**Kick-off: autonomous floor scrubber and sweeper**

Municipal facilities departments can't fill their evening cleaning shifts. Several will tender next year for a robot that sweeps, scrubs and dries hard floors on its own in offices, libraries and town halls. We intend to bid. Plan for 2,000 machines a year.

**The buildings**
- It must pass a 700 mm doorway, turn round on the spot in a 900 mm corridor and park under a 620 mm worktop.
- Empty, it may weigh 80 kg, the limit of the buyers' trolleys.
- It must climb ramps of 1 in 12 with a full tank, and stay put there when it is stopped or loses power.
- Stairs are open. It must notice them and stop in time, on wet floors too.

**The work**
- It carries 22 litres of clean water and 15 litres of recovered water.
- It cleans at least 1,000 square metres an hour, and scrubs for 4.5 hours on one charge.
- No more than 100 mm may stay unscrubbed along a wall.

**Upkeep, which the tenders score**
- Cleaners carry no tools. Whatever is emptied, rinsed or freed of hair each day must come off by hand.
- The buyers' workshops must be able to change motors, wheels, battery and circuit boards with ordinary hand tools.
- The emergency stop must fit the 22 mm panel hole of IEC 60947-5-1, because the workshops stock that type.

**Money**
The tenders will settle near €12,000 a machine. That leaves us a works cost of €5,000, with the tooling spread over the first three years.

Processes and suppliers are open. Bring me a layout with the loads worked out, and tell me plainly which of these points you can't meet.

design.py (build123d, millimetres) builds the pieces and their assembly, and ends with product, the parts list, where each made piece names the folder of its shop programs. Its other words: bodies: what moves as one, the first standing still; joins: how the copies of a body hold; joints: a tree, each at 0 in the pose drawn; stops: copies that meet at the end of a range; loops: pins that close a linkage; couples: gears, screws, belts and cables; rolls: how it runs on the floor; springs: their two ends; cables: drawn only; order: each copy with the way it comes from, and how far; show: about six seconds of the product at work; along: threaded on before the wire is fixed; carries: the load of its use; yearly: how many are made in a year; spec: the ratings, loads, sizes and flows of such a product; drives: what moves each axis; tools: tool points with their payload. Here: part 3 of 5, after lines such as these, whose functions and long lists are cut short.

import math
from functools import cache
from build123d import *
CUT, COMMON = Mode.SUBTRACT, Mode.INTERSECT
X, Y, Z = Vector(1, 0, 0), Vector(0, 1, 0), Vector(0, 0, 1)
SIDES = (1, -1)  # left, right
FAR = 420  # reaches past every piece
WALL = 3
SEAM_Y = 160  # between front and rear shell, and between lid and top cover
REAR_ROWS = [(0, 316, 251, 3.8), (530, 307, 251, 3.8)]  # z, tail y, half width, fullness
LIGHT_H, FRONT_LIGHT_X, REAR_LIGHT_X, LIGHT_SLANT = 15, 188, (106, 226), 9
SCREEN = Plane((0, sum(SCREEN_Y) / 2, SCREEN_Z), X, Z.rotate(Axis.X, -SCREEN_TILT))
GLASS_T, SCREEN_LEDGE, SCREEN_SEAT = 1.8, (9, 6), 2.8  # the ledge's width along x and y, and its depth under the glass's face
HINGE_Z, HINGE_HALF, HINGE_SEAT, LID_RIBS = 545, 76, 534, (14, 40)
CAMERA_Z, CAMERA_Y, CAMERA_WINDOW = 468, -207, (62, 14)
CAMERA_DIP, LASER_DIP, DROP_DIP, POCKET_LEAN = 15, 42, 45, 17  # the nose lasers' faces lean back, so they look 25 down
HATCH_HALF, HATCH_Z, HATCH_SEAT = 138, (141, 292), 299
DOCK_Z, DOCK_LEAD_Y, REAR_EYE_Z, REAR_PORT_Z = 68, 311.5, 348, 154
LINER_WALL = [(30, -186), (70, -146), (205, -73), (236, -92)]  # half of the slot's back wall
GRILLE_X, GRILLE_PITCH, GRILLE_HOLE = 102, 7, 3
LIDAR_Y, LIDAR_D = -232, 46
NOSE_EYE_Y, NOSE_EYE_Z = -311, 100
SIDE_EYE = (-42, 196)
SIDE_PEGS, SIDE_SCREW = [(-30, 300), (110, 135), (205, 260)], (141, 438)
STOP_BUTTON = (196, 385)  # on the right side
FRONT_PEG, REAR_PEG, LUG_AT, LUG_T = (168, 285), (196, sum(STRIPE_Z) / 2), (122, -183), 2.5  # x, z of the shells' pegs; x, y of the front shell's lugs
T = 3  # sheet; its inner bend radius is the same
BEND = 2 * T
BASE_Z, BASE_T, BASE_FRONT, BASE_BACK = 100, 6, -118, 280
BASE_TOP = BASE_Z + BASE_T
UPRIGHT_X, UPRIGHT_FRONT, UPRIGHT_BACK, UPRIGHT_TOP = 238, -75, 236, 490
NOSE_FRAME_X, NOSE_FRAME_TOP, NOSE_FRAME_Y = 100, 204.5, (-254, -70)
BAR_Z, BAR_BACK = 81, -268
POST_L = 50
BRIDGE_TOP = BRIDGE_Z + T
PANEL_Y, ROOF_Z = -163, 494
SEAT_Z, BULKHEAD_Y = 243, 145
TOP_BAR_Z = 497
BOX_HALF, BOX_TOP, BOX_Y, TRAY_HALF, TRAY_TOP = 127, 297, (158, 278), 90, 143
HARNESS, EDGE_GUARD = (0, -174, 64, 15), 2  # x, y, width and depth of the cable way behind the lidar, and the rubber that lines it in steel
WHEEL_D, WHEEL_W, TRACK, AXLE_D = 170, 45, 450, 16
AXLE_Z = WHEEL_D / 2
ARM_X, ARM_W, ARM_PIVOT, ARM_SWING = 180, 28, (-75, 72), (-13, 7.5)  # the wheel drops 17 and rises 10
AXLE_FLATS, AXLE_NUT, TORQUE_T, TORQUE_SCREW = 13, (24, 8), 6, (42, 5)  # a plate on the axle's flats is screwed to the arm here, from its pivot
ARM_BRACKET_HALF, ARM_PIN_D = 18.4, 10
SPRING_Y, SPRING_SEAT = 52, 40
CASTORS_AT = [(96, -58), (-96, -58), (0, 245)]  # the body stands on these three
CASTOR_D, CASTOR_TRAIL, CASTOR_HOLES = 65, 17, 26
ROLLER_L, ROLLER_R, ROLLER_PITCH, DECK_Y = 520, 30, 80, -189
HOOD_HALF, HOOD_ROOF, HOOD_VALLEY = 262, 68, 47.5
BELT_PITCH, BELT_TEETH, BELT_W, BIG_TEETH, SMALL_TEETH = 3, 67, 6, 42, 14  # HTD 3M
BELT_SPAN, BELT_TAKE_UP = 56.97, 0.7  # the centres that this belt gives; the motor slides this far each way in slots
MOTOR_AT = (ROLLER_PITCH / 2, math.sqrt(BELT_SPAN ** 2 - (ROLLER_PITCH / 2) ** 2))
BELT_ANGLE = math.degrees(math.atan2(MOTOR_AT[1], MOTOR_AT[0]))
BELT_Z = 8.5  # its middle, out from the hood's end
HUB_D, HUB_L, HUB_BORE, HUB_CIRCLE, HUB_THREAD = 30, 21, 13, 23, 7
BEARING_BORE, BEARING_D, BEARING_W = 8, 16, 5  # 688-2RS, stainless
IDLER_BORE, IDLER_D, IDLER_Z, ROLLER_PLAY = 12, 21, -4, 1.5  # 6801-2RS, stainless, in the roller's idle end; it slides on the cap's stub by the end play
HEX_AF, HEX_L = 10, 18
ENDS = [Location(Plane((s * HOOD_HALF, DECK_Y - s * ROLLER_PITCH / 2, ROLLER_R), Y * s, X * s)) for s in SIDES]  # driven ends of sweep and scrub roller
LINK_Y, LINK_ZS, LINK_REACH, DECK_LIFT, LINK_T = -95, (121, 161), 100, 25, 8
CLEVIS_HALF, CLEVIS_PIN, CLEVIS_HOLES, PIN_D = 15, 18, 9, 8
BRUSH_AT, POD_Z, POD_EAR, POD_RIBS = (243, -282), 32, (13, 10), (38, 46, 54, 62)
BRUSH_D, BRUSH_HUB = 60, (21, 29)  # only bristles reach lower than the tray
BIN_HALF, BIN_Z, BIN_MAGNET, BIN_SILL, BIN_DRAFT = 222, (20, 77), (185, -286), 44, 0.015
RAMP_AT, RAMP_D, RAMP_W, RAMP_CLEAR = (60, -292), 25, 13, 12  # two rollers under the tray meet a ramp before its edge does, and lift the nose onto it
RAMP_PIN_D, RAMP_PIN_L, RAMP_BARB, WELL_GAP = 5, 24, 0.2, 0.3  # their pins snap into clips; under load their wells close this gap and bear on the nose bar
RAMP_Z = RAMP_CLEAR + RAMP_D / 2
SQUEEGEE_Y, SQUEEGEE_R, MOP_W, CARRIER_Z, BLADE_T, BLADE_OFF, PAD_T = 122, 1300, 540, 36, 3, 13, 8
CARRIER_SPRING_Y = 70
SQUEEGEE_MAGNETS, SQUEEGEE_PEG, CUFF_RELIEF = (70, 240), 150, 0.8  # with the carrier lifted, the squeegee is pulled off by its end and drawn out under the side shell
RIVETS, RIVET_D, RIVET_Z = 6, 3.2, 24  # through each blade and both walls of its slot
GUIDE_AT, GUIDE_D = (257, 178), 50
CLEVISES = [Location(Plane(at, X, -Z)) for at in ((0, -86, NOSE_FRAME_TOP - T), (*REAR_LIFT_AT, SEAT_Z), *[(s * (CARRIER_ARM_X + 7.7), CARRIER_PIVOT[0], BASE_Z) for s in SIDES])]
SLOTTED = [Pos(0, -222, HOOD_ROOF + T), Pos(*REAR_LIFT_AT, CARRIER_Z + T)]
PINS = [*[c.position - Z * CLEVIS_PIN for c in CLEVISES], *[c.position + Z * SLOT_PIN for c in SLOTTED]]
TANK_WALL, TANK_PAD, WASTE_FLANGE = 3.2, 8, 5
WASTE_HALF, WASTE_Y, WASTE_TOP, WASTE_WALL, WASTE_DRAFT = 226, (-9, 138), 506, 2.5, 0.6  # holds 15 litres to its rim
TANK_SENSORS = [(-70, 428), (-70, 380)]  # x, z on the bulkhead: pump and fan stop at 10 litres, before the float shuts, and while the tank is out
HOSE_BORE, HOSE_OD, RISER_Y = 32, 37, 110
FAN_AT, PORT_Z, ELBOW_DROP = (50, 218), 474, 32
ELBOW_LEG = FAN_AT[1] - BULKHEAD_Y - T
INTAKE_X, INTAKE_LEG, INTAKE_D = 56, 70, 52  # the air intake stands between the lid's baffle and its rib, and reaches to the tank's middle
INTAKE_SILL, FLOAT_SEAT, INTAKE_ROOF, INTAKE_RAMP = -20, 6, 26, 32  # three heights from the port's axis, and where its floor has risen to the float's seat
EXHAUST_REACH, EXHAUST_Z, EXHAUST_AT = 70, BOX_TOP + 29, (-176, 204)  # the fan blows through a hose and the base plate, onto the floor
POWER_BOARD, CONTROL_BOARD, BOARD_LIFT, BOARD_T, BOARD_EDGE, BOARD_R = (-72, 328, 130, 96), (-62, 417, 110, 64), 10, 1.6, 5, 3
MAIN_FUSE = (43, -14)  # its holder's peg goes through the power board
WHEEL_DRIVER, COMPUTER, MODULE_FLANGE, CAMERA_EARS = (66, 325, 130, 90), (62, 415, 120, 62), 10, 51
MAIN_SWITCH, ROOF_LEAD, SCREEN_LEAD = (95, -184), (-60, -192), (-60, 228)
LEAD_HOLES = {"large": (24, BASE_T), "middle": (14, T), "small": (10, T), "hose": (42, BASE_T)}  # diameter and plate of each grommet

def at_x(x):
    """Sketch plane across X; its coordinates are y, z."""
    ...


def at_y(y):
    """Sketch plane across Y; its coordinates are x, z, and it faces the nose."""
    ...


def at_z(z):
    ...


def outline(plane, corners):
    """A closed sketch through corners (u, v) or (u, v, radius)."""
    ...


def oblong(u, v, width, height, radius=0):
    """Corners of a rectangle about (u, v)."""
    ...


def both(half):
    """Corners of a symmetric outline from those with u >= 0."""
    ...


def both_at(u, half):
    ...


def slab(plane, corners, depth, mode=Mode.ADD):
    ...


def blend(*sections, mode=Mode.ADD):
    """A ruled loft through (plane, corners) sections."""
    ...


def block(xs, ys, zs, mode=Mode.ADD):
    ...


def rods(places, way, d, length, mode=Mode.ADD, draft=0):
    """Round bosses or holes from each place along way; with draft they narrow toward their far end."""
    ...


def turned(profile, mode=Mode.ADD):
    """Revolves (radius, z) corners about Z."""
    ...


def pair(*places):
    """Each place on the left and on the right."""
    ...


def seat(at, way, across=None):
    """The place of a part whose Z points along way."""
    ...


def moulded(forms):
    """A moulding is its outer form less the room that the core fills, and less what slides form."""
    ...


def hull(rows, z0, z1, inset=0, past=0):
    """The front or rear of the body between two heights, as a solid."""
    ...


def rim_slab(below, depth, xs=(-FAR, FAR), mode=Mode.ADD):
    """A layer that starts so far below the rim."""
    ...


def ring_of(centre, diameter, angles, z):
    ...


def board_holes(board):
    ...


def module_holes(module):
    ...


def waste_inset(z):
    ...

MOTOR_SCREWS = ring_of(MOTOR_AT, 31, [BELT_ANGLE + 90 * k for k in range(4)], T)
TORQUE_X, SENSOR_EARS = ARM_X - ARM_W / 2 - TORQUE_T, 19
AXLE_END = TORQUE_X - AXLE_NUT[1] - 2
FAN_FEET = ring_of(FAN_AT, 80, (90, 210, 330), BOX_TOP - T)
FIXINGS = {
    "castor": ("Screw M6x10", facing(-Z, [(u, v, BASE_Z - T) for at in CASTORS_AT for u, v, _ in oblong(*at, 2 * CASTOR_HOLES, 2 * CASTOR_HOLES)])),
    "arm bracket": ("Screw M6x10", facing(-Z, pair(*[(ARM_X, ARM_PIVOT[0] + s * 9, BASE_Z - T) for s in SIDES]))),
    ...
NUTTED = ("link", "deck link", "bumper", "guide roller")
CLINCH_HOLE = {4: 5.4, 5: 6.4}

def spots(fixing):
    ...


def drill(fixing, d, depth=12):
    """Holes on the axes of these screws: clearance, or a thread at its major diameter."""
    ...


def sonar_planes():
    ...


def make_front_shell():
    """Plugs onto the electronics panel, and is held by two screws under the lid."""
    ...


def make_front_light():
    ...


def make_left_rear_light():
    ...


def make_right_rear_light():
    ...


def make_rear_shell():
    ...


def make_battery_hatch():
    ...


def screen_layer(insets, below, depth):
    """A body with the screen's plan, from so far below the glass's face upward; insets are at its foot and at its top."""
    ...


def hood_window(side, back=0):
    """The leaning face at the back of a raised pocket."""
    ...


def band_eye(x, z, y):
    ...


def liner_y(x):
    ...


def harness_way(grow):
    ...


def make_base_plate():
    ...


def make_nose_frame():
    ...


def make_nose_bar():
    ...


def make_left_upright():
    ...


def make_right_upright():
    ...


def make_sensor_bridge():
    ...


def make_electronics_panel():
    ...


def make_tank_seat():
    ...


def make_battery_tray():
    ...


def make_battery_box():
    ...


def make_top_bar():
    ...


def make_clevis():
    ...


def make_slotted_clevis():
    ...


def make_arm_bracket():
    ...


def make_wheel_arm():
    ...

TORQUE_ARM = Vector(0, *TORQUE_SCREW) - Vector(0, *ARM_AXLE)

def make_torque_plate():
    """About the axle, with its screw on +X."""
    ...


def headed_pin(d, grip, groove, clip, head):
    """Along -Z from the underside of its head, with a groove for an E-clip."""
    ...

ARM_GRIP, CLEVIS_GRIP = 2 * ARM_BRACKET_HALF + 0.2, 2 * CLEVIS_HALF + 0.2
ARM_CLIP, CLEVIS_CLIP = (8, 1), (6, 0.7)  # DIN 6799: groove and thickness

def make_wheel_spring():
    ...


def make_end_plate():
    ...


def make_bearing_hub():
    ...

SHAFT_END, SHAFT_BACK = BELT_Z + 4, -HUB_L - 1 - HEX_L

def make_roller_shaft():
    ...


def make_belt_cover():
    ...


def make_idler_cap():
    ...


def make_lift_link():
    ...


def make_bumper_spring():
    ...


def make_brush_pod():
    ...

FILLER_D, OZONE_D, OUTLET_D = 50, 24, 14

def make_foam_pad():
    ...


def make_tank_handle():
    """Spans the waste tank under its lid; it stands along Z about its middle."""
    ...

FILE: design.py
@cache
def elbow_forms():
    """From its flange on y = 0 along Y, then down."""
    end = ELBOW_LEG + HOSE_OD / 2 + 0.5
    with BuildPart() as outer:
        for s in SIDES:
            blend(*[(at_x(s * x), [(0, -half), (thick, -half), (thick, half), (0, half)]) for x, half, thick in ((0, 21, T + 0.25), (32, 7, T - 0.1))])
        rods([(0, 0, 0)], Y, HOSE_OD + 1, end)
        slab(at_z(-30), both([(30, end + 5), (30, end - 0.8), (0, end)]), 60, CUT)
        rods([(0, ELBOW_LEG, 0)], -Z, HOSE_OD, ELBOW_DROP)
        lead_in = [(HOSE_OD / 2 - 0.8, -ELBOW_DROP), (HOSE_OD / 2 + 0.4, -ELBOW_DROP), (HOSE_OD / 2 + 0.4, 3 - ELBOW_DROP)]
        revolve(outline(at_y(ELBOW_LEG), lead_in), Axis((0, ELBOW_LEG, 0), Z), mode=CUT)
    with BuildPart() as along:
        rods([(0, 0, 0)], Y, HOSE_BORE + 1.5, ELBOW_LEG + HOSE_BORE / 2, draft=0.5)
        rods([(s * 26, 0, 0) for s in SIDES], Y, 3.4, T + 0.2)
        block((-34, 34), (-60, 0), (-23, 23))
    with BuildPart() as down:
        rods([(0, ELBOW_LEG, -90)], Z, HOSE_BORE + 1, 90, draft=0.5)
        add(along.part, mode=CUT)
    return outer.part, along.part, down.part


def make_elbow():
    return moulded(elbow_forms())


SKIRT, SOCKET, BEAD = 8.5, 8, [(INTAKE_D / 2 + u, z) for u, z in ((0.1, -1.5), (-0.35, -3), (-0.4, -4), (0.15, -4.6))]  # the strainer snaps onto the intake's skirt


@cache
def air_intake_forms():
    """A flat duct from its mouth on y = 0 along Y. It rises from the port, so that the float's seat lies high above the water."""
    r, wall, hem = INTAKE_D / 2, 2, FLOAT_SEAT - SKIRT
    end, far, knee = INTAKE_LEG + r, INTAKE_LEG + r + 1, INTAKE_RAMP - (FLOAT_SEAT - INTAKE_SILL)

    def side(inset, draft=0):
        sill, floor, roof, back, slope = INTAKE_SILL + inset, FLOAT_SEAT + inset, INTAKE_ROOF - inset, 0.4 * inset, math.tan(math.radians(draft))
        return [(0, sill), (knee - back, sill + slope * knee, 5 - inset), (INTAKE_RAMP - back, floor, 3 + inset), (far, floor + slope * (far - INTAKE_RAMP)), (far, roof - slope * far), (0, roof)]

    with BuildPart() as outer:
        blend(*[(at_x(x), side(inset)) for x, inset in ((-r, 0.3), (0, 0), (r, 0.3))])
        slab(at_z(INTAKE_SILL), both([(r, 0), (r, end, r)]), INTAKE_ROOF - INTAKE_SILL, COMMON)
        fillet([e for e in outer.edges() if e.bounding_box().min.Z > INTAKE_ROOF - 1 and e.center().Y > 1 and abs(e.center().X) > 1], 3)
        rods([(0, INTAKE_LEG, hem)], Z, INTAKE_D, SKIRT + 1)
        groove = [(u - 0.05, z + SOCKET + hem) for u, z in BEAD]
        lead_in = [(r - 0.6, hem), (r + 0.3, hem), (r + 0.3, hem + 3)]
        for corners in (groove, lead_in):
            revolve(outline(at_y(INTAKE_LEG), corners), Axis((0, INTAKE_LEG, 0), Z), mode=CUT)
    with BuildPart() as along:
        slab(at_x(-r), side(wall, 0.6), INTAKE_D)
        slab(at_z(INTAKE_SILL), both([(r - wall, 0), (r - wall - 1, end - wall - 0.5, r - wall - 1)]), INTAKE_ROOF - INTAKE_SILL, COMMON)
        block((-r - 2, r + 2), (-60, 0), (INTAKE_SILL - 2, INTAKE_ROOF + 2))
    with BuildPart() as down:
        block((-r - 2, r + 2), (INTAKE_LEG - r - 2, end + 2), (-60, hem))
        rods([(0, INTAKE_LEG, hem)], Z, INTAKE_D - 3.2, SKIRT, draft=1)
        rods([(0, INTAKE_LEG, FLOAT_SEAT)], Z, HOSE_BORE, 2 * wall, draft=0.5)
        add(along.part, mode=CUT)
    return outer.part, along.part, down.part


def make_air_intake():
    return moulded(air_intake_forms())


STRAINER_D, STRAINER_H, STRAINER_SLOTS, FLOAT_D = INTAKE_D + 4, 100, 8, 34  # the air passes above the ball, too slowly to lift it or the water round it


@cache
def strainer_forms():
    """Hangs from its mouth on z = 0; its deep bars guide the ball."""
    half = math.pi / STRAINER_SLOTS

    def slot(bar):
        corners = [(u, u * math.tan(half) - bar / 2 / math.cos(half)) for u in (FLOAT_D / 2 - 1.5, STRAINER_D / 2 + 1)]
        return [*[(u, -v) for u, v in corners], *corners[::-1]]

    with BuildPart() as outer:
        rods([(0, 0, 0)], -Z, STRAINER_D, STRAINER_H, draft=0.8)
        for k in range(STRAINER_SLOTS):
            blend(*[(at_z(z).rotated((0, 0, 360 * (k + 0.5) / STRAINER_SLOTS)), slot(bar)) for z, bar in ((-STRAINER_H, 1.4), (-SOCKET, 3.1))], mode=CUT)
    with BuildPart() as room:
        turned([(0, 50), (70, 50), (70, 0), (INTAKE_D / 2 + 0.5, 0), *BEAD, (INTAKE_D / 2 + 0.02, -SOCKET), (0, -SOCKET)])
        blend(*[(at_z(z), ring_of((0, 0), d, [180 * (k + 0.5) / STRAINER_SLOTS for k in range(2 * STRAINER_SLOTS)], 0)) for z, d in ((-SOCKET, FLOAT_D + 3.8), (2 - STRAINER_H, FLOAT_D + 2))])
    return outer.part, room.part


def make_strainer():
    return moulded(strainer_forms())


HOOD_D, HOOD_H = 122, 118
PORT_GASKET, FAN_FOAM = (HOSE_BORE + 2, 52, 12), (HOSE_OD, HOOD_D - 16, 10)  # bore, outside, thickness


def foam_ring(bore, outside, thickness):
    with BuildPart() as ring:
        rods([(0, 0, 0)], Z, outside, thickness)
        rods([(0, 0, 0)], Z, bore, thickness, CUT)
    return ring.part


def make_port_gasket():
    return foam_ring(*PORT_GASKET)


@cache
def fan_hood_forms():
    x, y = FAN_AT

    def nozzle(wall):
        blend(*[(at_z(BOX_TOP + up), oblong(x - EXHAUST_REACH + 20, y, 40 - 2 * inset, 64 - 2 * inset, 6 - wall)) for up, inset in ((0, wall), (62 - wall, wall + 0.6))])

    with BuildPart() as outer:
        rods([(x, y, BOX_TOP)], Z, HOOD_D, HOOD_H, draft=0.7)
        fillet(outer.edges().sort_by(Axis.Z)[-1], 6)
        nozzle(0)
        a, b = [Vector(p.X, p.Y, BOX_TOP) for p in spots("fan hood")]
        slab(Plane((a + b) / 2, (a - b).normalized(), Z), oblong(0, 0, (a - b).length + 14, 14, 6.9), T)
        drill("fan hood", 4.5)
        rods([(x, y, BOX_TOP + 100)], Z, HOSE_OD + 2, 30, CUT)
    with BuildPart() as room:
        rods([(x, y, BOX_TOP)], Z, HOOD_D - 5, HOOD_H - 2.5, draft=0.7)
        fillet(room.edges().sort_by(Axis.Z)[-1], 3.5)
        nozzle(T)
        block((-FAR, FAR), (-FAR, FAR), (230, BOX_TOP))
        slab(at_x(x + 48), both_at(y, [(3.2, BOX_TOP - 1), (3, BOX_TOP + 13.6, 2.9)]), 18)  # the way of the fan's lead
    return outer.part, room.part


def make_fan_hood():
    with BuildPart() as hood:
        add(moulded(fan_hood_forms()))
        rods([(FAN_AT[0] - EXHAUST_REACH, FAN_AT[1], EXHAUST_Z)], X, 40, 6, CUT)
    return hood.part


def make_fan_foam():
    """A ring that damps the fan inside its hood."""
    return foam_ring(*FAN_FOAM)


def bare_board(board, pegs=()):
    with BuildPart() as laminate:
        slab(at_z(0), oblong(0, 0, *board[2:], BOARD_R), BOARD_T)
        rods([(u, v, 0) for u, v in board_holes(board)], Z, 3.2, BOARD_T, CUT)
        for peg in pegs:
            rods([peg], Z, 2.4, BOARD_T, CUT)
    return laminate.part


def make_power_board():
    return bare_board(POWER_BOARD, [MAIN_FUSE])


def make_controller_board():
    return bare_board(CONTROL_BOARD)


# ================================================================ standard parts

BUTTON_HEADS = {3: (5.7, 1.65), 4: (7.6, 2.2), 5: (9.5, 2.75), 6: (10.5, 3.3)}
PITCHES = {3: 0.5, 4: 0.7, 5: 0.8, 6: 1, 16: 1.5, 22: 1.5}


def hexagon(z, flats, depth, mode=Mode.ADD):
    slab(at_z(z), [p[:2] for p in ring_of((0, 0), flats / math.cos(math.pi / 6), range(0, 360, 60), 0)], depth, mode)


def round_part(profile, socket=None):
    """A turned part; socket is the top, width and depth of its hexagon socket."""
    with BuildPart() as part:
        turned(profile)
        if socket:
            hexagon(socket[0], socket[1], -socket[2], CUT)
    return part.part


def sleeve(bore, outside, length):
    return round_part([(bore / 2, 0), (outside / 2, 0), (outside / 2, length), (bore / 2, length)])


def shank(d, length):
    return [(0, -length), (0.4 * d, -length), (d / 2, 0.1 * d - length), (d / 2, 0)]


def make_screw(d, length):
    head, high = BUTTON_HEADS[d]
    return round_part([*shank(d, length), (head / 2, 0), (head / 2, 0.15 * high), (0.45 * head, 0.4 * high), (0.22 * head, high), (0, high)], (high, 0.6 * d, 0.7 * high))


def make_sunk_screw():
    return round_part([*shank(3, 8)[:-1], (1.5, -1.86), (3.35, 0), (0, 0)], (0, 2, 1.2))


def make_set_screw(d, length):
    return round_part([*shank(d, length), (0, 0)], (0, d / 2, d / 2))


def make_tapping_screw(d, length, head, high):
    with BuildPart() as screw:
        turned([(0, -length), (0.1 * d, -length), (d / 2, 0.8 * d - length), (d / 2, 0), (head / 2, 0), (head / 2, 0.58 * high), (0.32 * head, high), (0, high)])
        for size in ((d, 0.22 * d), (0.22 * d, d)):
            slab(at_z(high), oblong(0, 0, *size), -high / 2, CUT)
    return screw.part


def make_cap_screw(d, length, head, key):
    return round_part([*shank(d, length), (head / 2, 0), (head / 2, 0.9 * d), (head / 2 - 0.1 * d, d), (0, d)], (d, key, 0.55 * d))


def make_axle_nut():
    with BuildPart() as nut:
        hexagon(0, *AXLE_NUT)
        rods([(0, 0, 0)], Z, AXLE_D, AXLE_NUT[1], CUT)
    return nut.part


def make_blade_rivet():
    r = RIVET_D / 2
    return round_part([(0, 1.2), (2.5, 1.2), (3.5, 0.4), (3.5, 0), (r, 0), (r, -8.1), (r + 0.35, -8.4), (r - 0.6, -10.5), (0, -10.5)])


def make_edge_guard():
    with BuildPart() as guard:
        for z, depth, grow in ((0, 1.5, EDGE_GUARD + 1.5), (0, -T, EDGE_GUARD), (-T, -1.5, EDGE_GUARD + 1)):
            slab(at_z(z), harness_way(grow), depth)
        slab(at_z(2), harness_way(0), -T - 4, CUT)
    return guard.part


def make_clinch_nut(d, outside):
    return round_part([(d / 2, -0.9), (CLINCH_HOLE[d] / 2, -0.9), (CLINCH_HOLE[d] / 2, 0), (outside / 2, 0), (outside / 2, 2), (d / 2, 2)])


def make_thumb_screw(d, length):
    with BuildPart() as screw:
        turned([*shank(d, length), (2 * d, 0), (2 * d, d - 0.5), (0, d - 0.5)])
        rods(ring_of((0, 0), 4 * d + 0.4, range(0, 360, 20), 0), Z, 1.4, d, CUT)
    return screw.part


def make_shoulder_screw(length):
    return round_part([*shank(6, 11)[:-1], (3, -2.6), (2.29, -2.6), (2.29, 0), (3.99, 0), (3.99, length), (6.5, length), (6.5, length + 5), (6, length + 5.5), (0, length + 5.5)], (length + 5.5, 4, 3.3))


def make_lock_nut():
    with BuildPart() as nut:
        hexagon(0, 10, 5.2)
        turned([(0, 5.2), (4.7, 5.2), (4, 7), (0, 7)])
        rods([(0, 0, 0)], Z, 6, 7, CUT)
    return nut.part

def make_e_clip(groove, thick):
    """Its mouth faces +X."""
    with BuildPart() as clip:
        rods([(0, 0, 0)], Z, 2 * groove, thick)
        rods([(0, 0, 0)], Z, groove, thick, CUT)
        slab(at_z(0), [(0, -0.43 * groove), (0.3 * groove, -0.43 * groove), (groove, -0.5 * groove), (groove, 0.5 * groove), (0.3 * groove, 0.43 * groove), (0, 0.43 * groove)], thick, CUT)
    return clip.part


def make_clevis_pin(d, grip, clip):
    with BuildPart() as pin:
        headed_pin(d, grip, *clip, d + 4)
    return pin.part


def make_post():
    with BuildPart() as post:
        hexagon(0, 8, POST_L)
        rods([(0, 0, 0), (0, 0, POST_L - 10)], Z, 5, 10, CUT)
    return post.part


def make_flanged_bush(d):
    """Stands on its flange's inner face."""
    r = d / 2
    return round_part([(r + 0.03, -1), (r + 3.5, -1), (r + 3.5, 0), (r + 1, 0), (r + 1, 8.2), (r + 0.7, 8.5), (r + 0.03, 8.5)])


def make_grommet():
    return round_part([(4, 2), (8, 2, 1), (8, 0), (6, 0), (6, -T), (7.2, -T), (5.6, -T - 2), (4, -T - 2)])


def make_lead_grommet(hole, plate):
    r, lip = hole / 2, 2
    return round_part([(r - 2, 1.5), (r + lip, 1.5), (r + lip, 0), (r, 0), (r, -plate), (r + 1.2, -plate), (r - 0.4, -plate - 2), (r - 2, -plate - 2)])


def make_roof_grommet():
    """Its membrane closes round the two leads."""
    hole, plate = LEAD_HOLES["middle"]
    with BuildPart() as grommet:
        add(make_lead_grommet(hole, plate))
        rods([(0, 0, -1)], Z, hole - 2, 2.5)
        rods([(s * 2, 0, -2) for s in SIDES], Z, 3, 5, CUT)
    return grommet.part


def make_hose_barb():
    with BuildPart() as fitting:
        hexagon(0, 8, 4)
        turned([(0, -4.5), (2.5, -4.5), (2.5, 4), (2.1, 4), (2.1, 13), (2.4, 13), (2, 18), (0, 18)])
        rods([(0, 0, -5)], Z, 2.5, 24, CUT)
    return fitting.part


def make_main_switch():
    with BuildPart() as switch:
        block((-3.9, 3.9), (-2.4, 2.4), (-17.1, -11))
        block((-9.5, 9.5), (-6.35, 6.35), (-11, 0))
        block((-10.5, 10.5), (-7.5, 7.5), (0, 2))
        slab(at_y(5), [(-8.3, 2), (8.3, 2), (8.3, 5.1), (-8.3, 3.1)], 10)
    return switch.part



WHEEL_IN, WHEEL_OUT = (TRACK - WHEEL_W) / 2, (TRACK + WHEEL_W) / 2
WHEELS = [seat((0, 0, AXLE_Z), X * s, TORQUE_ARM) for s in SIDES]


def make_hub_motor_stator():
    r, collar = AXLE_D / 2 - 0.015, ARM_X + ARM_W / 2
    with BuildPart() as stator:
        turned([(0, AXLE_END), (r - 0.5, AXLE_END), (r, AXLE_END + 0.5), (r, collar), (12, collar), (12, WHEEL_IN - 0.5), (8.5, WHEEL_IN - 0.5), (8.5, WHEEL_IN + 10),
                (62, WHEEL_IN + 10), (62, WHEEL_OUT - 10), (8.5, WHEEL_OUT - 10), (8.5, WHEEL_OUT - 3.5), (0, WHEEL_OUT - 3.5)])
        for s in SIDES:
            block((-9, 9), (s * AXLE_FLATS / 2, s * 9), (AXLE_END, TORQUE_X + TORQUE_T + 2), CUT)
    return stator.part


def make_drive_wheel():
    return round_part([(8.55, WHEEL_IN), (AXLE_Z, WHEEL_IN, 6), (AXLE_Z, WHEEL_OUT, 6), (68, WHEEL_OUT), (64, WHEEL_OUT - 3), (20, WHEEL_OUT), (0, WHEEL_OUT), (0, WHEEL_OUT - 3.3),
                       (8.55, WHEEL_OUT - 3.3), (8.55, WHEEL_OUT - 9), (62.5, WHEEL_OUT - 9), (62.5, WHEEL_IN + 9), (8.55, WHEEL_IN + 9)])


def make_spring_guide():
    return round_part([(0, 6), (3, 6), (3, 0), (10, 0), (8.4, -15), (0, -15)])


def make_castor_plate():
    with BuildPart() as plate:
        slab(at_z(BASE_Z), oblong(0, 0, 68, 68, 7), -T)
        rods([(0, 0, BASE_Z - T)], -Z, 48, 7)
        turned([(0, BASE_Z - 10), (6.05, BASE_Z - 10), (6.05, BASE_Z - 6), (10.2, BASE_Z - 6), (10.2, BASE_Z - 2), (0, BASE_Z - 2)], CUT)
        rods([(u, v, BASE_Z) for u, v, _ in oblong(0, 0, 2 * CASTOR_HOLES, 2 * CASTOR_HOLES)], -Z, 6.6, T, CUT)
    return plate.part


def make_castor_fork():
    top, axle = BASE_Z - 10.05, CASTOR_D / 2
    with BuildPart() as swivel:
        turned([(0, top - 4), (22, top - 4), (22, top), (6, top), (6, top + 4.1), (10, top + 4.1), (10, top + 7.9), (0, top + 7.9)])
        for s in SIDES:
            slab(at_x(s * 15), [(-13, top - 3), (13, top - 3), (CASTOR_TRAIL + 11, axle - 9, 8), (CASTOR_TRAIL - 7, axle - 9, 8)], s * 2.5)
        rods([(-15, CASTOR_TRAIL, axle)], X, 8, 30)
    return swivel.part


def make_castor_wheel():
    return round_part([(4.04, -14.8), (9, -14.8), (9, -14), (CASTOR_D / 2, -14, 5), (CASTOR_D / 2, 14, 5), (9, 14), (9, 14.8), (4.04, 14.8)])


def make_guide_roller():
    return round_part([(4.1, 0.2), (8, 0.2), (8, 10), (GUIDE_D / 2, 10, 3), (GUIDE_D / 2, 19.8, 3), (4.1, 19.8)])


def make_ramp_roller():
    bore, half = RAMP_PIN_D / 2 + 0.05, RAMP_W / 2
    return round_part([(bore, -half), (RAMP_D / 2, -half, 2), (RAMP_D / 2, half, 2), (bore, half)])


MOTOR_L = 100


def make_roller_motor():
    with BuildPart() as case:
        turned([(2.53, 2), (9.95, 2), (9.95, 0), (20, 0), (21, -1), (21, 1 - MOTOR_L), (20, -MOTOR_L), (0, -MOTOR_L), (0, -80), (2.53, -80), (2.53, -71), (11.4, -71), (11.4, -9.9), (2.53, -9.9)])
        rods([(x - MOTOR_AT[0], y - MOTOR_AT[1], 0) for x, y, _ in MOTOR_SCREWS], -Z, 3, 7, CUT)
    return case.part


def make_roller_motor_rotor():
    with BuildPart() as rotor:
        turned([(0, SHAFT_END), (2.2, SHAFT_END), (2.5, SHAFT_END - 0.3), (2.5, -10), (11, -10), (11, -70.9), (2.5, -70.9), (2.5, -79), (0, -79)])
        block((2, 3), (-2, 2), (BELT_Z - 4, SHAFT_END), CUT)
    return rotor.part


BIG_R, SMALL_R = [teeth * BELT_PITCH / (2 * math.pi) for teeth in (BIG_TEETH, SMALL_TEETH)]
BELT_TURN = math.acos((BIG_R - SMALL_R) / BELT_SPAN)
BELT_RUNS = [BIG_R * 2 * (math.pi - BELT_TURN), BELT_SPAN * math.sin(BELT_TURN), SMALL_R * 2 * BELT_TURN, BELT_SPAN * math.sin(BELT_TURN)]
BELT_TOOTH = [(-1.1, 0.4), (-0.8, 1.05), (-0.35, 1.5), (0.35, 1.5), (0.8, 1.05), (1.1, 0.4)]  # along and inside the pitch line
BIG_PHASE = BELT_ANGLE + math.degrees(BELT_TURN)
SMALL_PHASE = BELT_ANGLE + math.degrees(-sum(BELT_RUNS[:2]) % BELT_PITCH / SMALL_R - BELT_TURN)
PULLEY_SCREW = seat((BEARING_BORE / 2 + 8, 0, BELT_Z), X)


def belt_point(along, inside):
    """A point by its way round the belt's pitch line."""
    along %= sum(BELT_RUNS)
    angle = math.radians(BIG_PHASE)
    for k, (centre, radius) in enumerate((((0, 0), BIG_R), (MOTOR_AT, SMALL_R))):
        arc, straight = BELT_RUNS[2 * k:2 * k + 2]
        angle += min(along, arc) / radius
        if along <= arc + straight + 1e-6:
            out = Vector(math.cos(angle), math.sin(angle))
            return tuple(Vector(centre) + out * (radius - inside) + Z.cross(out) * max(along - arc, 0))[:2]
        along -= arc + straight


def make_belt():
    with BuildPart() as belt:
        plane = at_z(BELT_Z - BELT_W / 2)
        slab(plane, [belt_point(k * BELT_PITCH / 2, -0.5) for k in range(2 * BELT_TEETH)], BELT_W)
        slab(plane, [belt_point(k * BELT_PITCH + u, v - 0.03) for k in range(BELT_TEETH) for u, v in BELT_TOOTH], BELT_W, CUT)
    return belt.part


def pulley_teeth(teeth, radius):
    """A groove lies on +X."""
    corners = [ring_of((0, 0), 2 * (radius - 1.07 * v + 0.03), [math.degrees((k * BELT_PITCH + 1.1 * u) / radius)], 0)[0][:2] for k in range(teeth) for u, v in BELT_TOOTH]
    slab(at_z(BELT_Z - BELT_W / 2 - 0.3), corners, BELT_W + 0.6)


def make_roller_pulley():
    with BuildPart() as pulley:
        pulley_teeth(BIG_TEETH, BIG_R)
        rods([(0, 0, 0)], Z, 10, BELT_Z)
        rods([(0, 0, 0)], Z, BEARING_BORE + 0.02, SHAFT_END, CUT)
        rods([(0, 0, BELT_Z)], X, 4, BIG_R, CUT)
    return pulley.part


def make_motor_pulley():
    with BuildPart() as pulley:
        pulley_teeth(SMALL_TEETH, SMALL_R)
        for s in SIDES:
            rods([(0, 0, BELT_Z + s * (BELT_W / 2 + 0.3))], Z * s, 16, 0.7)
        rods([(0, 0, 0)], Z, 5.04, 20, CUT)
        block((2.02, 3), (-2, 2), (BELT_Z - 4, BELT_Z + 4))
    return pulley.part


ROLLER_START = ROLLER_L / 2 - HOOD_HALF


def roller_ends():
    rods([(0, 0, 0)], -Z, HUB_D + 2, HUB_L + 1, CUT)
    hexagon(SHAFT_BACK - 0.1, HEX_AF + 0.1, HEX_L + 1, CUT)
    rods([(0, 0, ROLLER_START - ROLLER_L)], Z, IDLER_D - 0.06, ROLLER_START - IDLER_Z + BEARING_W, CUT)
    rods([(0, 0, ROLLER_START - ROLLER_L)], Z, IDLER_D - 3, 14, CUT)


def make_sweep_roller():
    with BuildPart() as roller:
        rods([(0, 0, ROLLER_START)], -Z, 40, ROLLER_L)
        for angle in range(0, 360, 45):  # rows of bristles
            slab(at_z(ROLLER_START).rotated((0, 0, angle)), both([(2, 19), (3.5, ROLLER_R - 0.25)]), -ROLLER_L)
        roller_ends()
    return roller.part


def make_scrub_roller():
    with BuildPart() as roller:
        rods([(0, 0, ROLLER_START)], -Z, 2 * ROLLER_R, ROLLER_L)
        roller_ends()
    return roller.part


ACTUATOR_SHUT, ACTUATOR_STROKE, ACTUATOR_NUT = 130, 35, (60, 68)


def actuator_eye():
    rods([(T + 0.3 - CLEVIS_HALF, 0, 0)], X, 20, 2 * (CLEVIS_HALF - T - 0.3))
    rods([(-CLEVIS_HALF, 0, 0)], X, PIN_D + 0.05, 2 * CLEVIS_HALF, CUT)


def make_actuator_case():
    near, far = ACTUATOR_SHUT - ACTUATOR_NUT[1], ACTUATOR_SHUT + ACTUATOR_STROKE - ACTUATOR_NUT[0]
    with BuildPart() as case:
        turned([(0, 5), (7, 5), (7, 26), (13, 26), (14, 27), (14, 88), (10, 92), (10, 116), (6.05, 116), (6.05, far), (7.55, far), (7.55, near), (0, near)])
        actuator_eye()
    return case.part


def make_actuator_rod():
    with BuildPart() as rod:
        turned([(0, -5), (6, -5), (6, -ACTUATOR_NUT[0]), (7.5, -ACTUATOR_NUT[0]), (7.5, -ACTUATOR_NUT[1]), (0, -ACTUATOR_NUT[1])])
        actuator_eye()
    return rod.part


GEAR_MOTOR_Z, GEAR_MOTOR_L = POD_Z + T, 43


def make_brush_motor():
    z = GEAR_MOTOR_Z
    with BuildPart() as case:
        turned([(2.03, z - 2.5), (3.5, z - 2.5), (3.5, z), (12.2, z), (12.5, z + 0.3), (12.5, z + GEAR_MOTOR_L), (0, z + GEAR_MOTOR_L), (0, z + 10.1), (3.6, z + 10.1), (3.6, z + 6.9), (2.03, z + 6.9)])
        rods([(0, s * 8.5, z) for s in SIDES], Z, 3, 5, CUT)
    return case.part


def make_brush_motor_shaft():
    z = GEAR_MOTOR_Z
    with BuildPart() as shaft:
        turned([(0, BRUSH_HUB[0] + 1), (2, BRUSH_HUB[0] + 1), (2, z + 7), (3.5, z + 7), (3.5, z + 10), (0, z + 10)])
        block((-2, 2), (1.5, 3), BRUSH_HUB, CUT)
    return shaft.part


def make_side_brush():
    low, high = BRUSH_HUB
    with BuildPart() as brush:
        turned([(0, low), (12, low), (12, high - 2), (10, high), (1.99, high), (1.99, low + 1), (0, low + 1)])
        block((-2, 2), (1.5, 3), BRUSH_HUB)
        for angle in range(0, 360, 20):
            way = X.rotate(Axis.Z, angle)
            slab(Plane((0, 0, 0), way, way.cross(Z)).offset(-1.5), [(9, low + 0.5), (BRUSH_D / 2 - 3, 0), (BRUSH_D / 2, 1), (11, low + 4)], 3)
    return brush.part


BATTERY_HALF, BATTERY_Y, BATTERY_TOP, BATTERY_PLUG = BOX_HALF - T - 2.5, (BOX_Y[0] - T, 302), BOX_TOP - T - 5.5, (95, 291, 164)  # 2.5 clear at each side, and 3 under the fan's screws


def make_battery():
    with BuildPart() as pack:
        slab(at_y(BATTERY_Y[1]), oblong(0, (TRAY_TOP + BATTERY_TOP) / 2, 2 * BATTERY_HALF, BATTERY_TOP - TRAY_TOP, 5), BATTERY_Y[1] - BATTERY_Y[0])
        chamfer(pack.faces().sort_by(Axis.Y)[0].edges(), 3.2)
        slab(at_y(BATTERY_Y[1]), oblong(0, 262, 100, 24, 8), 22, CUT)  # grip
        slab(at_x(BATTERY_PLUG[0]), oblong(BATTERY_PLUG[1] + 3, BATTERY_PLUG[2], 24, 28, 3), 30, CUT)  # keyed socket, behind the hatch
    return pack.part


STRAP_X, STRAP_W, STRAP_T = -59, 20, 1.2


def make_battery_strap():
    """Round the battery and its tray."""
    (front, back), under = BATTERY_Y, TRAY_TOP - T
    with BuildPart() as strap:
        for out, mode in ((STRAP_T, Mode.ADD), (0, CUT)):
            slab(at_x(STRAP_X), [(back + out, BATTERY_TOP + out), (front + 3.2 - 0.4 * out, BATTERY_TOP + out), (front - out, BATTERY_TOP - 3.2 + 0.4 * out), (front - T - out, TRAY_TOP + 28),
                                 (front - T - out, under - out, BEND + out), (BOX_Y[1], under - out), (back + out, TRAY_TOP - out)], STRAP_W, mode)
    return strap.part


FAN_TOP, FAN_NECK, IMPELLER_Z = BOX_TOP + HOOD_H - 10, BOX_TOP + 135, BOX_TOP + 74


def make_fan():
    low = BOX_TOP + 8
    with BuildPart() as fan:
        turned([(0, low), (46, low), (46, low + 5), (35, low + 5), (35, IMPELLER_Z - 8), (53, IMPELLER_Z - 8, 3), (53, FAN_TOP, 3), (HOSE_OD / 2, FAN_TOP), (HOSE_OD / 2, FAN_NECK), (HOSE_BORE / 2, FAN_NECK),
                (HOSE_BORE / 2, IMPELLER_Z + 19), (50, IMPELLER_Z + 19), (50, IMPELLER_Z - 2), (4.03, IMPELLER_Z - 2), (4.03, low + 45.1), (14.4, low + 45.1), (14.4, low + 9.9), (0, low + 9.9)])
        feet = [(x - FAN_AT[0], y - FAN_AT[1], BOX_TOP) for x, y, _ in FAN_FEET]
        rods(feet, Z, 12, 8)
        rods(feet, Z, 4, 7, CUT)
        for angle in range(0, 360, 45):  # outlets
            way = X.rotate(Axis.Z, angle)
            slab(Plane(way * 46 + Z * (IMPELLER_Z + 8), Z.cross(way), way), oblong(0, 0, 22, 14), 10, CUT)
    return fan.part


def make_impeller():
    with BuildPart() as impeller:
        turned([(0, BOX_TOP + 18), (14, BOX_TOP + 18), (14, BOX_TOP + 53), (4, BOX_TOP + 53), (4, IMPELLER_Z), (44, IMPELLER_Z), (44, IMPELLER_Z + 2), (0, IMPELLER_Z + 2)])
        for angle in range(0, 360, 40):
            slab(at_z(IMPELLER_Z + 2).rotated((0, 0, angle)), [(15, 0), (37, 22), (36, 23), (14, 1)], 15)
    return impeller.part


def make_fan_cuff():
    return sleeve(HOSE_OD - 1.6, HOSE_OD + 6, 34)


def cuff(end):
    """Snaps into a plate between z = 0 and T, with its hose end toward -Z."""
    return round_part([(HOSE_BORE / 2, -25), (HOSE_OD / 2, -25), (HOSE_OD / 2, -4), (21.5, 0), (20, 0), (20, T), *end])


def make_tank_cuff():
    return cuff([(25, T), (25, T + 3.6), (HOSE_BORE / 2, T + 3.6)])


def make_squeegee_cuff():
    """A thin lip spreads on the squeegee, and the suction presses it down."""
    bead, tip = T + CUFF_RELIEF - 0.2, T + CUFF_RELIEF + 1.1
    return cuff([(22, T), (22, bead), (19.6, bead), (18.6, T - 1), (16.8, T - 1), (18.6, tip - 0.3), (18.1, tip), (HOSE_BORE / 2, T - 0.8)])


def make_air_filter():
    """A sock that is pulled over the strainer."""
    r, low = STRAINER_D / 2, -STRAINER_H
    return round_part([(r - 0.4, -4), (r + 6, -4), (r + 6, low - 6, 4), (0, low - 6), (0, low), (r - 1.7, low)])


def make_tank_sensor():
    """Stands on the bulkhead's rear face, and looks along -Z at the waste tank's wall."""
    with BuildPart() as case:
        slab(at_z(0), oblong(0, 0, 2 * SENSOR_EARS + 10, 24, 8), T)
        rods([(0, 0, -T - 6)], Z, 20, 24)
        slab(at_z(15), oblong(0, 0, 10, 5), -4, CUT)  # keyed socket
        rods([(s * SENSOR_EARS, 0, 0) for s in SIDES], Z, 3.4, T, CUT)
    return case.part


def make_float():
    with BuildPart() as ball:
        Sphere(FLOAT_D / 2)
    return ball.part


def plug(d):
    """The side of a fitting that snaps through the clean tank's wall."""
    return [(d / 2, 0), (d / 2, -TANK_WALL - 0.1), (d / 2 + 0.4, -TANK_WALL - 0.5), (d / 2 - 0.6, -8)]


SIEVE_RIM, SIEVE_BORE = 1.5, FILLER_D - 4


def make_filler_sieve():
    """Lifts out for rinsing."""
    r = SIEVE_BORE / 2
    with BuildPart() as sieve:
        turned([(r, SIEVE_RIM), (30, SIEVE_RIM), (30, 0), *plug(FILLER_D), (r - 1, -70), (0, -70), (0, -68.5), (r - 2.5, -68.5), (r, -8)])
        for angle in range(0, 180, 30):  # windows of fine mesh
            slab(at_z(-16).rotated((0, 0, angle)), oblong(0, 0, FILLER_D + 4, 7), -46, CUT)
    return sieve.part


def make_filler_cap():
    r = SIEVE_BORE / 2
    with BuildPart() as cap:
        turned([(0, 4), (31, 4, 2), (31, 0), (r + 0.02, 0), (r + 0.02, -7), (r - 1, -8), (r - 2, -8), (r - 2, 1), (0, 1)])
        slab(at_z(4), oblong(0, 0, 50, 7, 3), 10)
        rods([(0, 12, 0)], Z, 1.5, 5, CUT)  # vent
    return cap.part


def make_ozone_cell():
    """Its neck is pushed into a rubber seal in the tank's top, and pulls out again."""
    neck = OZONE_D / 2 - 1.5
    return round_part([(0, 6), (15, 6, 2), (15, 1.5), (neck, 1.5), (neck, -6), (neck - 1.5, -9), (4, -12), (4, -340), (9, -340), (9, -385), (0, -385)])


def make_tank_outlet():
    """Its flange is spin-welded to the tank's wall, and a pilot centres it in the hole."""
    r = OUTLET_D / 2
    return round_part([(1.5, 17), (2, 17), (2.4, 12), (2.1, 12), (2.1, 3), (12, 3), (12, 0), (r, 0), (r, -4), (r - 1, -5), (4, -5), (1.5, 0)])


PUMP_PORTS, VALVE_PORTS = [(s * 9, -24, 58) for s in SIDES], [(0, s * 8, 58) for s in SIDES]


def footed(reach, ports):
    """The foot and the two barbs of pump or valve, and the waterway between them."""
    slab(at_z(0), oblong(0, 0, 24, 2 * reach + 12, 5), 2)
    rods([(0, s * reach, 0) for s in SIDES], Z, 4.5, 2, CUT)
    rods(ports, -Z, 4.8, 16)
    rods(ports, -Z, 3, 24, CUT)
    a, b = [Vector(p) - Z * 22.5 for p in ports]
    rods([a], b - a, 2.6, (b - a).length, CUT)


def make_pump():
    with BuildPart() as pump:
        slab(at_y(-10), oblong(0, 23, 38, 42, 6), 28)
        rods([(0, -10, 21)], Y, 36, 48)
        block((-8, 8), (-10, 30), (2, 5))
        footed(46, PUMP_PORTS)
    return pump.part


def make_valve():
    with BuildPart() as valve:
        slab(at_z(2), oblong(0, 0, 26, 30, 3), 42)
        footed(22, VALVE_PORTS)
    return valve.part


def module(sizes, depth):
    """A finned box with two flanges, on the electronics panel, with a row of sockets in its front."""
    x, z, width, height = sizes
    with BuildPart() as box:
        slab(at_y(PANEL_Y - T), oblong(x, z, width, height, 3), T)
        slab(at_y(PANEL_Y - T), oblong(x, z, width - 2 * MODULE_FLANGE, height, 3), depth)
        for k in range(-4, 5):
            slab(at_y(PANEL_Y - T - depth), oblong(x + 9 * k, z, 5, height + 2), -5, CUT)
        slab(at_y(PANEL_Y - T - depth), oblong(x, z, width - 2 * MODULE_FLANGE - 16, 20, 2), -8, CUT)
        rods(module_holes(sizes), Y, 3.4, T, CUT)
    return box.part


def make_wheel_driver():
    return module(WHEEL_DRIVER, 22)


def make_computer():
    return module(COMPUTER, 20)


def make_stereo_camera():
    front = CAMERA_Y + WALL + 0.3
    face = Plane((0, front + 2, CAMERA_Z), X, (-Y).rotate(Axis.X, CAMERA_DIP))
    with BuildPart() as camera:
        slab(at_y(PANEL_Y - T), oblong(0, CAMERA_Z, 90, 25, 10), PANEL_Y - T - front)
        slab(face, oblong(0, 0, 100, 40), 10, CUT)
        rods([face.from_local_coords((x, 0)) for x in (-24, 0, 24)], -face.z_dir, 9, 1.5, CUT)
        slab(at_y(PANEL_Y - T), oblong(0, CAMERA_Z, 2 * CAMERA_EARS + 10, 12, 3), T)
        rods(spots("modules")[4:], Y, 3.4, T, CUT)
    return camera.part


def make_lidar():
    r = LIDAR_D / 2 - 0.5
    with BuildPart() as lidar:
        slab(at_z(NOSE_FRAME_TOP), both([(r, LIDAR_Y - r, r - 0.5), (r, LIDAR_Y + 41, 3)]), 17)
        slab(at_z(NOSE_FRAME_TOP), oblong(0, LIDAR_Y + 31, 2 * r, 20, 3), 38)
        rods([(0, LIDAR_Y, NOSE_FRAME_TOP)], Z, 2 * r - 2, 39)
        rods([(0, LIDAR_Y, NOSE_FRAME_TOP + 39)], Z, 2 * r, 3)
        rods([p + Z * T for p in spots("lidar")], Z, 3, 6, CUT)
    return lidar.part


def sensor(width, height, depth, eyes, eye_d, dip=0):
    """A potted module behind z = 0, with a keyed socket in its back, or in the +X end of a wide one. Its lenses or transducers lie in that face, or in a prism that looks down by dip."""
    face = Plane((0, 0, 0.55 * eye_d * math.sin(math.radians(dip))), X, Z.rotate(Axis.X, dip))
    with BuildPart() as case:
        slab(at_z(0), oblong(0, 0, width, height, 2), -depth)
        if dip:
            slab(face, oblong(0, 0, max(eyes) - min(eyes) + eye_d + 2, eye_d + 1), -eye_d)
        rods([face.from_local_coords((u, 0)) for u in eyes], -face.z_dir, eye_d, 1, CUT)
        slab(at_x(width / 2).shift_origin((width / 2, 0, -depth / 2)) if width > 2 * height else Plane((0, 0, -depth), X, -Z), [(-4.5, -2), (4.5, -2), (4.5, 1), (3.5, 2), (-4.5, 2)], -3, CUT)
    return case.part


def make_nose_camera():
    """Its dark bezel fills the pocket in the nose deck."""
    with BuildPart() as camera:
        slab(at_z(0), oblong(0, 0, 49.6, 10.6, 3.8), -12)
        blend((at_z(0), oblong(0, 0, 56, 16, 6)), (at_z(4), oblong(0, 0, 58, 17.7, 6.8)))
        rods([(s * 16, 0, 4) for s in SIDES], -Z, 9, 1, CUT)
    return camera.part


def make_band_receiver():
    with BuildPart() as receiver:
        blend(*[(at_y(y), band_eye(0, 0, y)) for y in (-266, -275.5)])
    return receiver.part


def make_bumper_sensor():
    with BuildPart() as fork_sensor:
        slab(at_z(0), oblong(0, 0, 27, 8, 3), 3)
        for s in SIDES:
            block((s * 2.5, s * 6.5), (-4, 4), (3, 11))
        rods([(s * 10, 0, 0) for s in SIDES], Z, 3.2, 3, CUT)
    return fork_sensor.part


def make_charging_contacts():
    with BuildPart() as contacts:
        slab(at_z(0), oblong(0, 0, 41.6, 21.6, 9.8), -9)
        slab(at_z(0), oblong(0, 0, 48, 28, 13), 1.5)
        slab(at_z(-9), [(-16, -3), (-4, -3), (-4, 3), (-14, 3), (-16, 1)], 6, CUT)  # keyed socket
        for s in SIDES:
            slab(at_z(1.5), oblong(s * 10, 0, 14, 14, 3), 0.8)
    return contacts.part


def make_speaker():
    return round_part([(0, -1.5), (16, -1), (16, 0), (18, 0), (18, -2), (10, -3.5), (10, -5.5), (0, -5.5)])


def led_strip(rows, xs):
    with BuildPart() as strip:
        add(hull(rows, 470, 530, WALL, 1))
        rim_slab(LIGHT_H - 3, 8, (xs[0] + 8, xs[1] - 12), COMMON)
        add(hull(rows, 466, 534, WALL + 1.6, 2), mode=CUT)
    return strip.part


def make_display():
    """Its bonded touch glass is the outer face."""
    panel = [inset + 2 for inset in SCREEN_LEDGE]
    with BuildPart() as feet:
        for s in SIDES:
            slab(at_z(TOP_BAR_Z), oblong(s * 100, 225, 12, 70), 40)
        slab(SCREEN.offset(-GLASS_T - 6), oblong(0, 0, FAR, FAR), 40, CUT)
    layers = [screen_layer([(0.3, 0.3)] * 2, GLASS_T, GLASS_T), screen_layer([panel] * 2, GLASS_T + 7, 7.5), feet.part]
    with BuildPart() as display:
        add(layers)
        slab(at_z(510), oblong(*SCREEN_LEAD, 14, 7, 1), 9, CUT)  # keyed socket
        rods([p + Z * T for p in spots("display")], Z, 4, 8, CUT)
    return display.part


HINGE_MID, HINGE_R, LID_SWING = 46, 4, 90


def make_hinge_foot():
    half, y, z = HINGE_HALF - 1, SEAM_Y, HINGE_Z
    with BuildPart() as foot:
        block((-half, half), (y, y + 16), (TOP_BAR_Z, TOP_BAR_Z + 8))
        block((-half, half), (y + 0.3, y + HINGE_R), (TOP_BAR_Z, z - 7.5))
        for s in SIDES:
            block((s * (HINGE_MID + 0.1), s * half), (y + 0.3, y + HINGE_R), (z - 8, z - 2))
            rods([(s * half, y, z)], -X * s, 2 * HINGE_R, half - HINGE_MID - 0.1)
        rods([(-half, y, z)], X, 4, 2 * half)
        slab(at_x(-8), [(y + 1, z - 14), (y + 1, z - 7.5), (y - 1, z - 7.5), (y - 1, z - 4.3), (y - 4, z - 4.3), (y - 4, z - 11)], 16)  # stop
        rods([p + Z * T for p in spots("hinge")], Z, 4, 7, CUT)
    return foot.part


def make_hinge_leaf():
    y, z = SEAM_Y, HINGE_Z
    with BuildPart() as leaf:
        block((-HINGE_MID, HINGE_MID), (y - 56, y - 12), (HINGE_SEAT - 2, HINGE_SEAT))
        for s in SIDES:
            slab(at_x(s * 10), [(y - 12, HINGE_SEAT - 2), (y, HINGE_SEAT - 2, 3), (y, z), (y - 3, z), (y - 3, HINGE_SEAT), (y - 12, HINGE_SEAT)], s * (HINGE_MID - 10))
        rods([(-HINGE_MID, y, z)], X, 2 * HINGE_R, 2 * HINGE_MID)
        block((-8, 8), (y, y + 7), (z - 1, z + 1))  # meets the stop
        rods([(-HINGE_MID, y, z)], X, 4.04, 2 * HINGE_MID, CUT)
        rods(spots("lid"), Z, 3.2, 2, CUT)
    return leaf.part


def make_stop_button():
    return round_part([(0, -13), (11, -13), (11, 0), (14.75, 0), (14.75, 8, 1.2), (9, 8), (9, 14), (20, 14, 1.5), (20, 27, 8), (0, 27)])


def make_stop_contacts():
    with BuildPart() as contacts:
        rods([(0, 0, -T)], -Z, 29, 12)
        block((-10, 10), (-19, 19), (-47, -15))
        rods([(0, 0, -T)], -Z, 22, 11, CUT)
    return contacts.part


# ================================================================ where things stand

ARMS = [Pos(s * ARM_X, *ARM_PIVOT) for s in SIDES]
ARM_PINS = [seat((s * (ARM_X - ARM_BRACKET_HALF), *ARM_PIVOT), -X * s, Y) for s in SIDES]
CLEVIS_PINS = [seat(p + way * CLEVIS_HALF, way, Y) for p, way in zip(PINS, (X, X, -X, X, X, X))]
LINKS = [seat(at + way * 1.25, way, (0, -LINK_REACH, -DECK_LIFT / 2)) for at, way in FIXINGS["link"][1]]
CASTOR_AXLES = [Vector(x, y + CASTOR_TRAIL, CASTOR_D / 2) for x, y in CASTORS_AT]
CARRIER_SEATS = [Vector(0, CARRIER_SPRING_Y, z) for z in (BASE_Z, CARRIER_Z + T)]
SPRING_GUIDES = [*[Pos(s * ARM_X, SPRING_Y, BASE_Z) for s in SIDES], Pos(CARRIER_SEATS[0]), seat(CARRIER_SEATS[1], -Z)]
MOTORS = [end * Pos(*MOTOR_AT) for end in ENDS]
BEARINGS = [end * Pos(0, 0, z) for end in ENDS for z in (-BEARING_W, -HUB_L)]
IDLER_BEARINGS = [end * Pos(ROLLER_PITCH, 0, IDLER_Z - BEARING_W) for end in ENDS[::-1]]
BOARDS = [seat((b[0], PANEL_Y - BOARD_LIFT, b[1]), -Y, X) for b in (POWER_BOARD, CONTROL_BOARD)]
TANK_UP = Z.rotate(Axis.X, -WASTE_DRAFT)
INTAKE = seat((INTAKE_X, WASTE_Y[1] - waste_inset(PORT_Z) - WASTE_WALL, PORT_Z), TANK_UP, -X)
STRAINER = INTAKE * Pos(0, INTAKE_LEG, FLOAT_SEAT - SKIRT + SOCKET)
FLOAT = STRAINER * Pos(0, 0, 2 - STRAINER_H + FLOAT_D / 2)
FLOAT_RISE = STRAINER_H - SOCKET + SKIRT - 2 - FLOAT_D / 2 - math.sqrt(FLOAT_D ** 2 - HOSE_BORE ** 2) / 2
STOP = seat((-UPRIGHT_X, *STOP_BUTTON), -X, Y)
SONAR_SEATS = [Location(plane.offset(-WALL - 2.5)) * Rot(0, 0, 180 * (plane.origin.X > 0)) for plane in sonar_planes()]  # their sockets face inward
TANK_SENSOR_SEATS = [seat((x, BULKHEAD_Y + T, z), Y, X) for x, z in TANK_SENSORS]
EXHAUST_CUFF = seat((FAN_AT[0] - EXHAUST_REACH + 0.3, FAN_AT[1], EXHAUST_Z), X)
LASER_SEATS = [*[Location(hood_window(s, 2)) * Pos(0, -4) for s in SIDES], *[seat((s * 252.5, *SIDE_EYE), X * s, Y * s) for s in SIDES]]
RANGE_SEAT, DROP_SEAT, DOCK_SEAT = [seat((0, y, z), Y, -X) for y, z in ((305.5, REAR_EYE_Z), (HATCH_SEAT + 10, REAR_PORT_Z + 2), (305, DOCK_Z))]
NOSE_CAMERA_SEAT = Pos(0, NOSE_EYE_Y, NOSE_EYE_Z)
SPEAKER_SEAT = seat((GRILLE_X, liner_y(GRILLE_X) + WALL + 0.04, 233), (X * (LINER_WALL[2][0] - LINER_WALL[1][0]) + Y * (LINER_WALL[2][1] - LINER_WALL[1][1])).cross(Z * 45 - Y * 0.6))
SOCKETS = [*[seat((s * UPRIGHT_X, *peg), X * s) for s in SIDES for peg in SIDE_PEGS], *[seat((x, PANEL_Y - T, z), -Y) for x, z in pair(FRONT_PEG)], *[seat((x, UPRIGHT_BACK, z), Y) for x, z in pair(REAR_PEG)]]
LIP_SEAT = seat((0, BAR_BACK + 1 - (BIN_Z[1] - BIN_SILL) * BIN_DRAFT, BIN_SILL), Y - Z * BIN_DRAFT, X)
RAMP_AXLES = [seat((*at, RAMP_Z), X) for at in pair(RAMP_AT)]
TANK_PADS = [Pos(p) for p in pair((110, 30, BASE_TOP), (110, -112, BRIDGE_TOP))]
BATTERY_PADS = [seat((s * 80, BATTERY_Y[1], 215), Y, -X) for s in SIDES]


def nut_seats():
    return [seat(at - way * T, -way) for fixing in NUTTED for at, way in FIXINGS[fixing][1]]


if __name__ == "__main__":
    arm, arm_bracket, arm_pin, wheel_spring, clevis, link, pad = make_wheel_arm(), make_arm_bracket(), make_clevis_pin(ARM_PIN_D, ARM_GRIP, ARM_CLIP), make_wheel_spring(), make_clevis(), make_lift_link(), make_foam_pad()
    end_plate, hub, shaft, belt_cover, idler_cap = make_end_plate(), make_bearing_hub(), make_roller_shaft(), make_belt_cover(), make_idler_cap()
    pod, bumper_spring, slotted_clevis = make_brush_pod(), make_bumper_spring(), make_slotted_clevis()
    stator, wheel, spring_guide, castor_plate, castor_fork, castor_wheel = make_hub_motor_stator(), make_drive_wheel(), make_spring_guide(), make_castor_plate(), make_castor_fork(), make_castor_wheel()
    motor, rotor, belt, roller_pulley, motor_pulley = make_roller_motor(), make_roller_motor_rotor(), make_belt(), make_roller_pulley(), make_motor_pulley()
    inner_ring, outer_ring = sleeve(BEARING_BORE, 10.6, BEARING_W), sleeve(11, BEARING_D, BEARING_W)
    actuator, actuator_rod, guide_roller = make_actuator_case(), make_actuator_rod(), make_guide_roller()

    brush_motor, brush_shaft, side_brush = make_brush_motor(), make_brush_motor_shaft(), make_side_brush()
    sonar, laser, receiver, bumper_sensor = sensor(60, 22, 12, (-11, 11), 15), sensor(20, 16, 8, (0,), 7, LASER_DIP), make_band_receiver(), make_bumper_sensor()
    rear_strip = led_strip(REAR_ROWS, REAR_LIGHT_X)
    arm_bush, link_bush, arm_clip, clip, pin = make_flanged_bush(ARM_PIN_D), make_flanged_bush(PIN_D), make_e_clip(*ARM_CLIP), make_e_clip(*CLEVIS_CLIP), make_clevis_pin(PIN_D, CLEVIS_GRIP, CLEVIS_CLIP)
    large_grommet, middle_grommet, small_grommet, hose_grommet = [make_lead_grommet(*size) for size in LEAD_HOLES.values()]
    nut, post, grommet, standoff, magnet = make_lock_nut(), make_post(), make_grommet(), sleeve(3, 4.2, BOARD_LIFT), round_part([(0, 0), (5, 0), (5, 3), (0, 3)])
    torque_plate, axle_nut, handle, tank_sensor, tank_cuff = make_torque_plate(), make_axle_nut(), make_tank_handle(), make_tank_sensor(), make_tank_cuff()
    idler_inner, idler_outer, rivet, edge_guard = sleeve(IDLER_BORE, 14.9, BEARING_W), sleeve(15.3, IDLER_D, BEARING_W), make_blade_rivet(), make_edge_guard()
    ramp_roller, ramp_pin = make_ramp_roller(), sleeve(0, RAMP_PIN_D, RAMP_PIN_L)
    clinch_m5, clinch_m4, cap_m3, cap_m5, washer = make_clinch_nut(5, 8.7), make_clinch_nut(4, 7.9), make_cap_screw(3, 6, 5.5, 2.5), make_cap_screw(5, 8, 8.5, 4), sleeve(5.3, 10, 1)
    m6x10, m5x8, m5x12, m5x16, m4x8, m4x12, m4x30, m3x6, m3x8 = [make_screw(*size) for size in ((6, 10), (5, 8), (5, 12), (5, 16), (4, 8), (4, 12), (4, 30), (3, 6), (3, 8))]
    sunk_screw, pulley_screw = make_sunk_screw(), make_set_screw(4, 8)
    shell_screw, small_shell_screw = make_tapping_screw(4.2, 13, 8, 3.5), make_tapping_screw(2.9, 9.5, 5.5, 2.4)
    thumb_screw, shoulder_screw, long_shoulder_screw = make_thumb_screw(3, 6), make_shoulder_screw(10), make_shoulder_screw(20)
    assembly = Compound(children=[
        Pos() * make_base_plate(),  # Base plate-1
        Pos() * make_nose_frame(),  # Nose frame-1
        Pos() * make_nose_bar(),  # Nose bar-1
        Pos() * make_left_upright(),  # Left upright-1
        Pos() * make_right_upright(),  # Right upright-1
        Pos() * make_sensor_bridge(),  # Sensor bridge-1
        Pos() * make_electronics_panel(),  # Electronics panel-1
        Pos() * make_tank_seat(),  # Tank seat-1
        Pos() * make_battery_tray(),  # Battery tray-1
        Pos() * make_battery_box(),  # Battery box-1
        Pos() * make_top_bar(),  # Top bar-1
        *[place * clevis for place in CLEVISES],  # Clevis
        *[place * slotted_clevis for place in SLOTTED],  # Slotted clevis
        *[Pos(p + Z * T) * post for p in spots("post foot")],  # Post
        Pos() * make_front_shell(),  # Front shell-1
        Pos() * make_front_light(),  # Front light-1
        Pos() * make_rear_shell(),  # Rear shell-1
        Pos() * make_left_rear_light(),  # Left rear light-1
        Pos() * make_right_rear_light(),  # Right rear light-1
        Pos() * make_battery_hatch(),  # Battery hatch-1
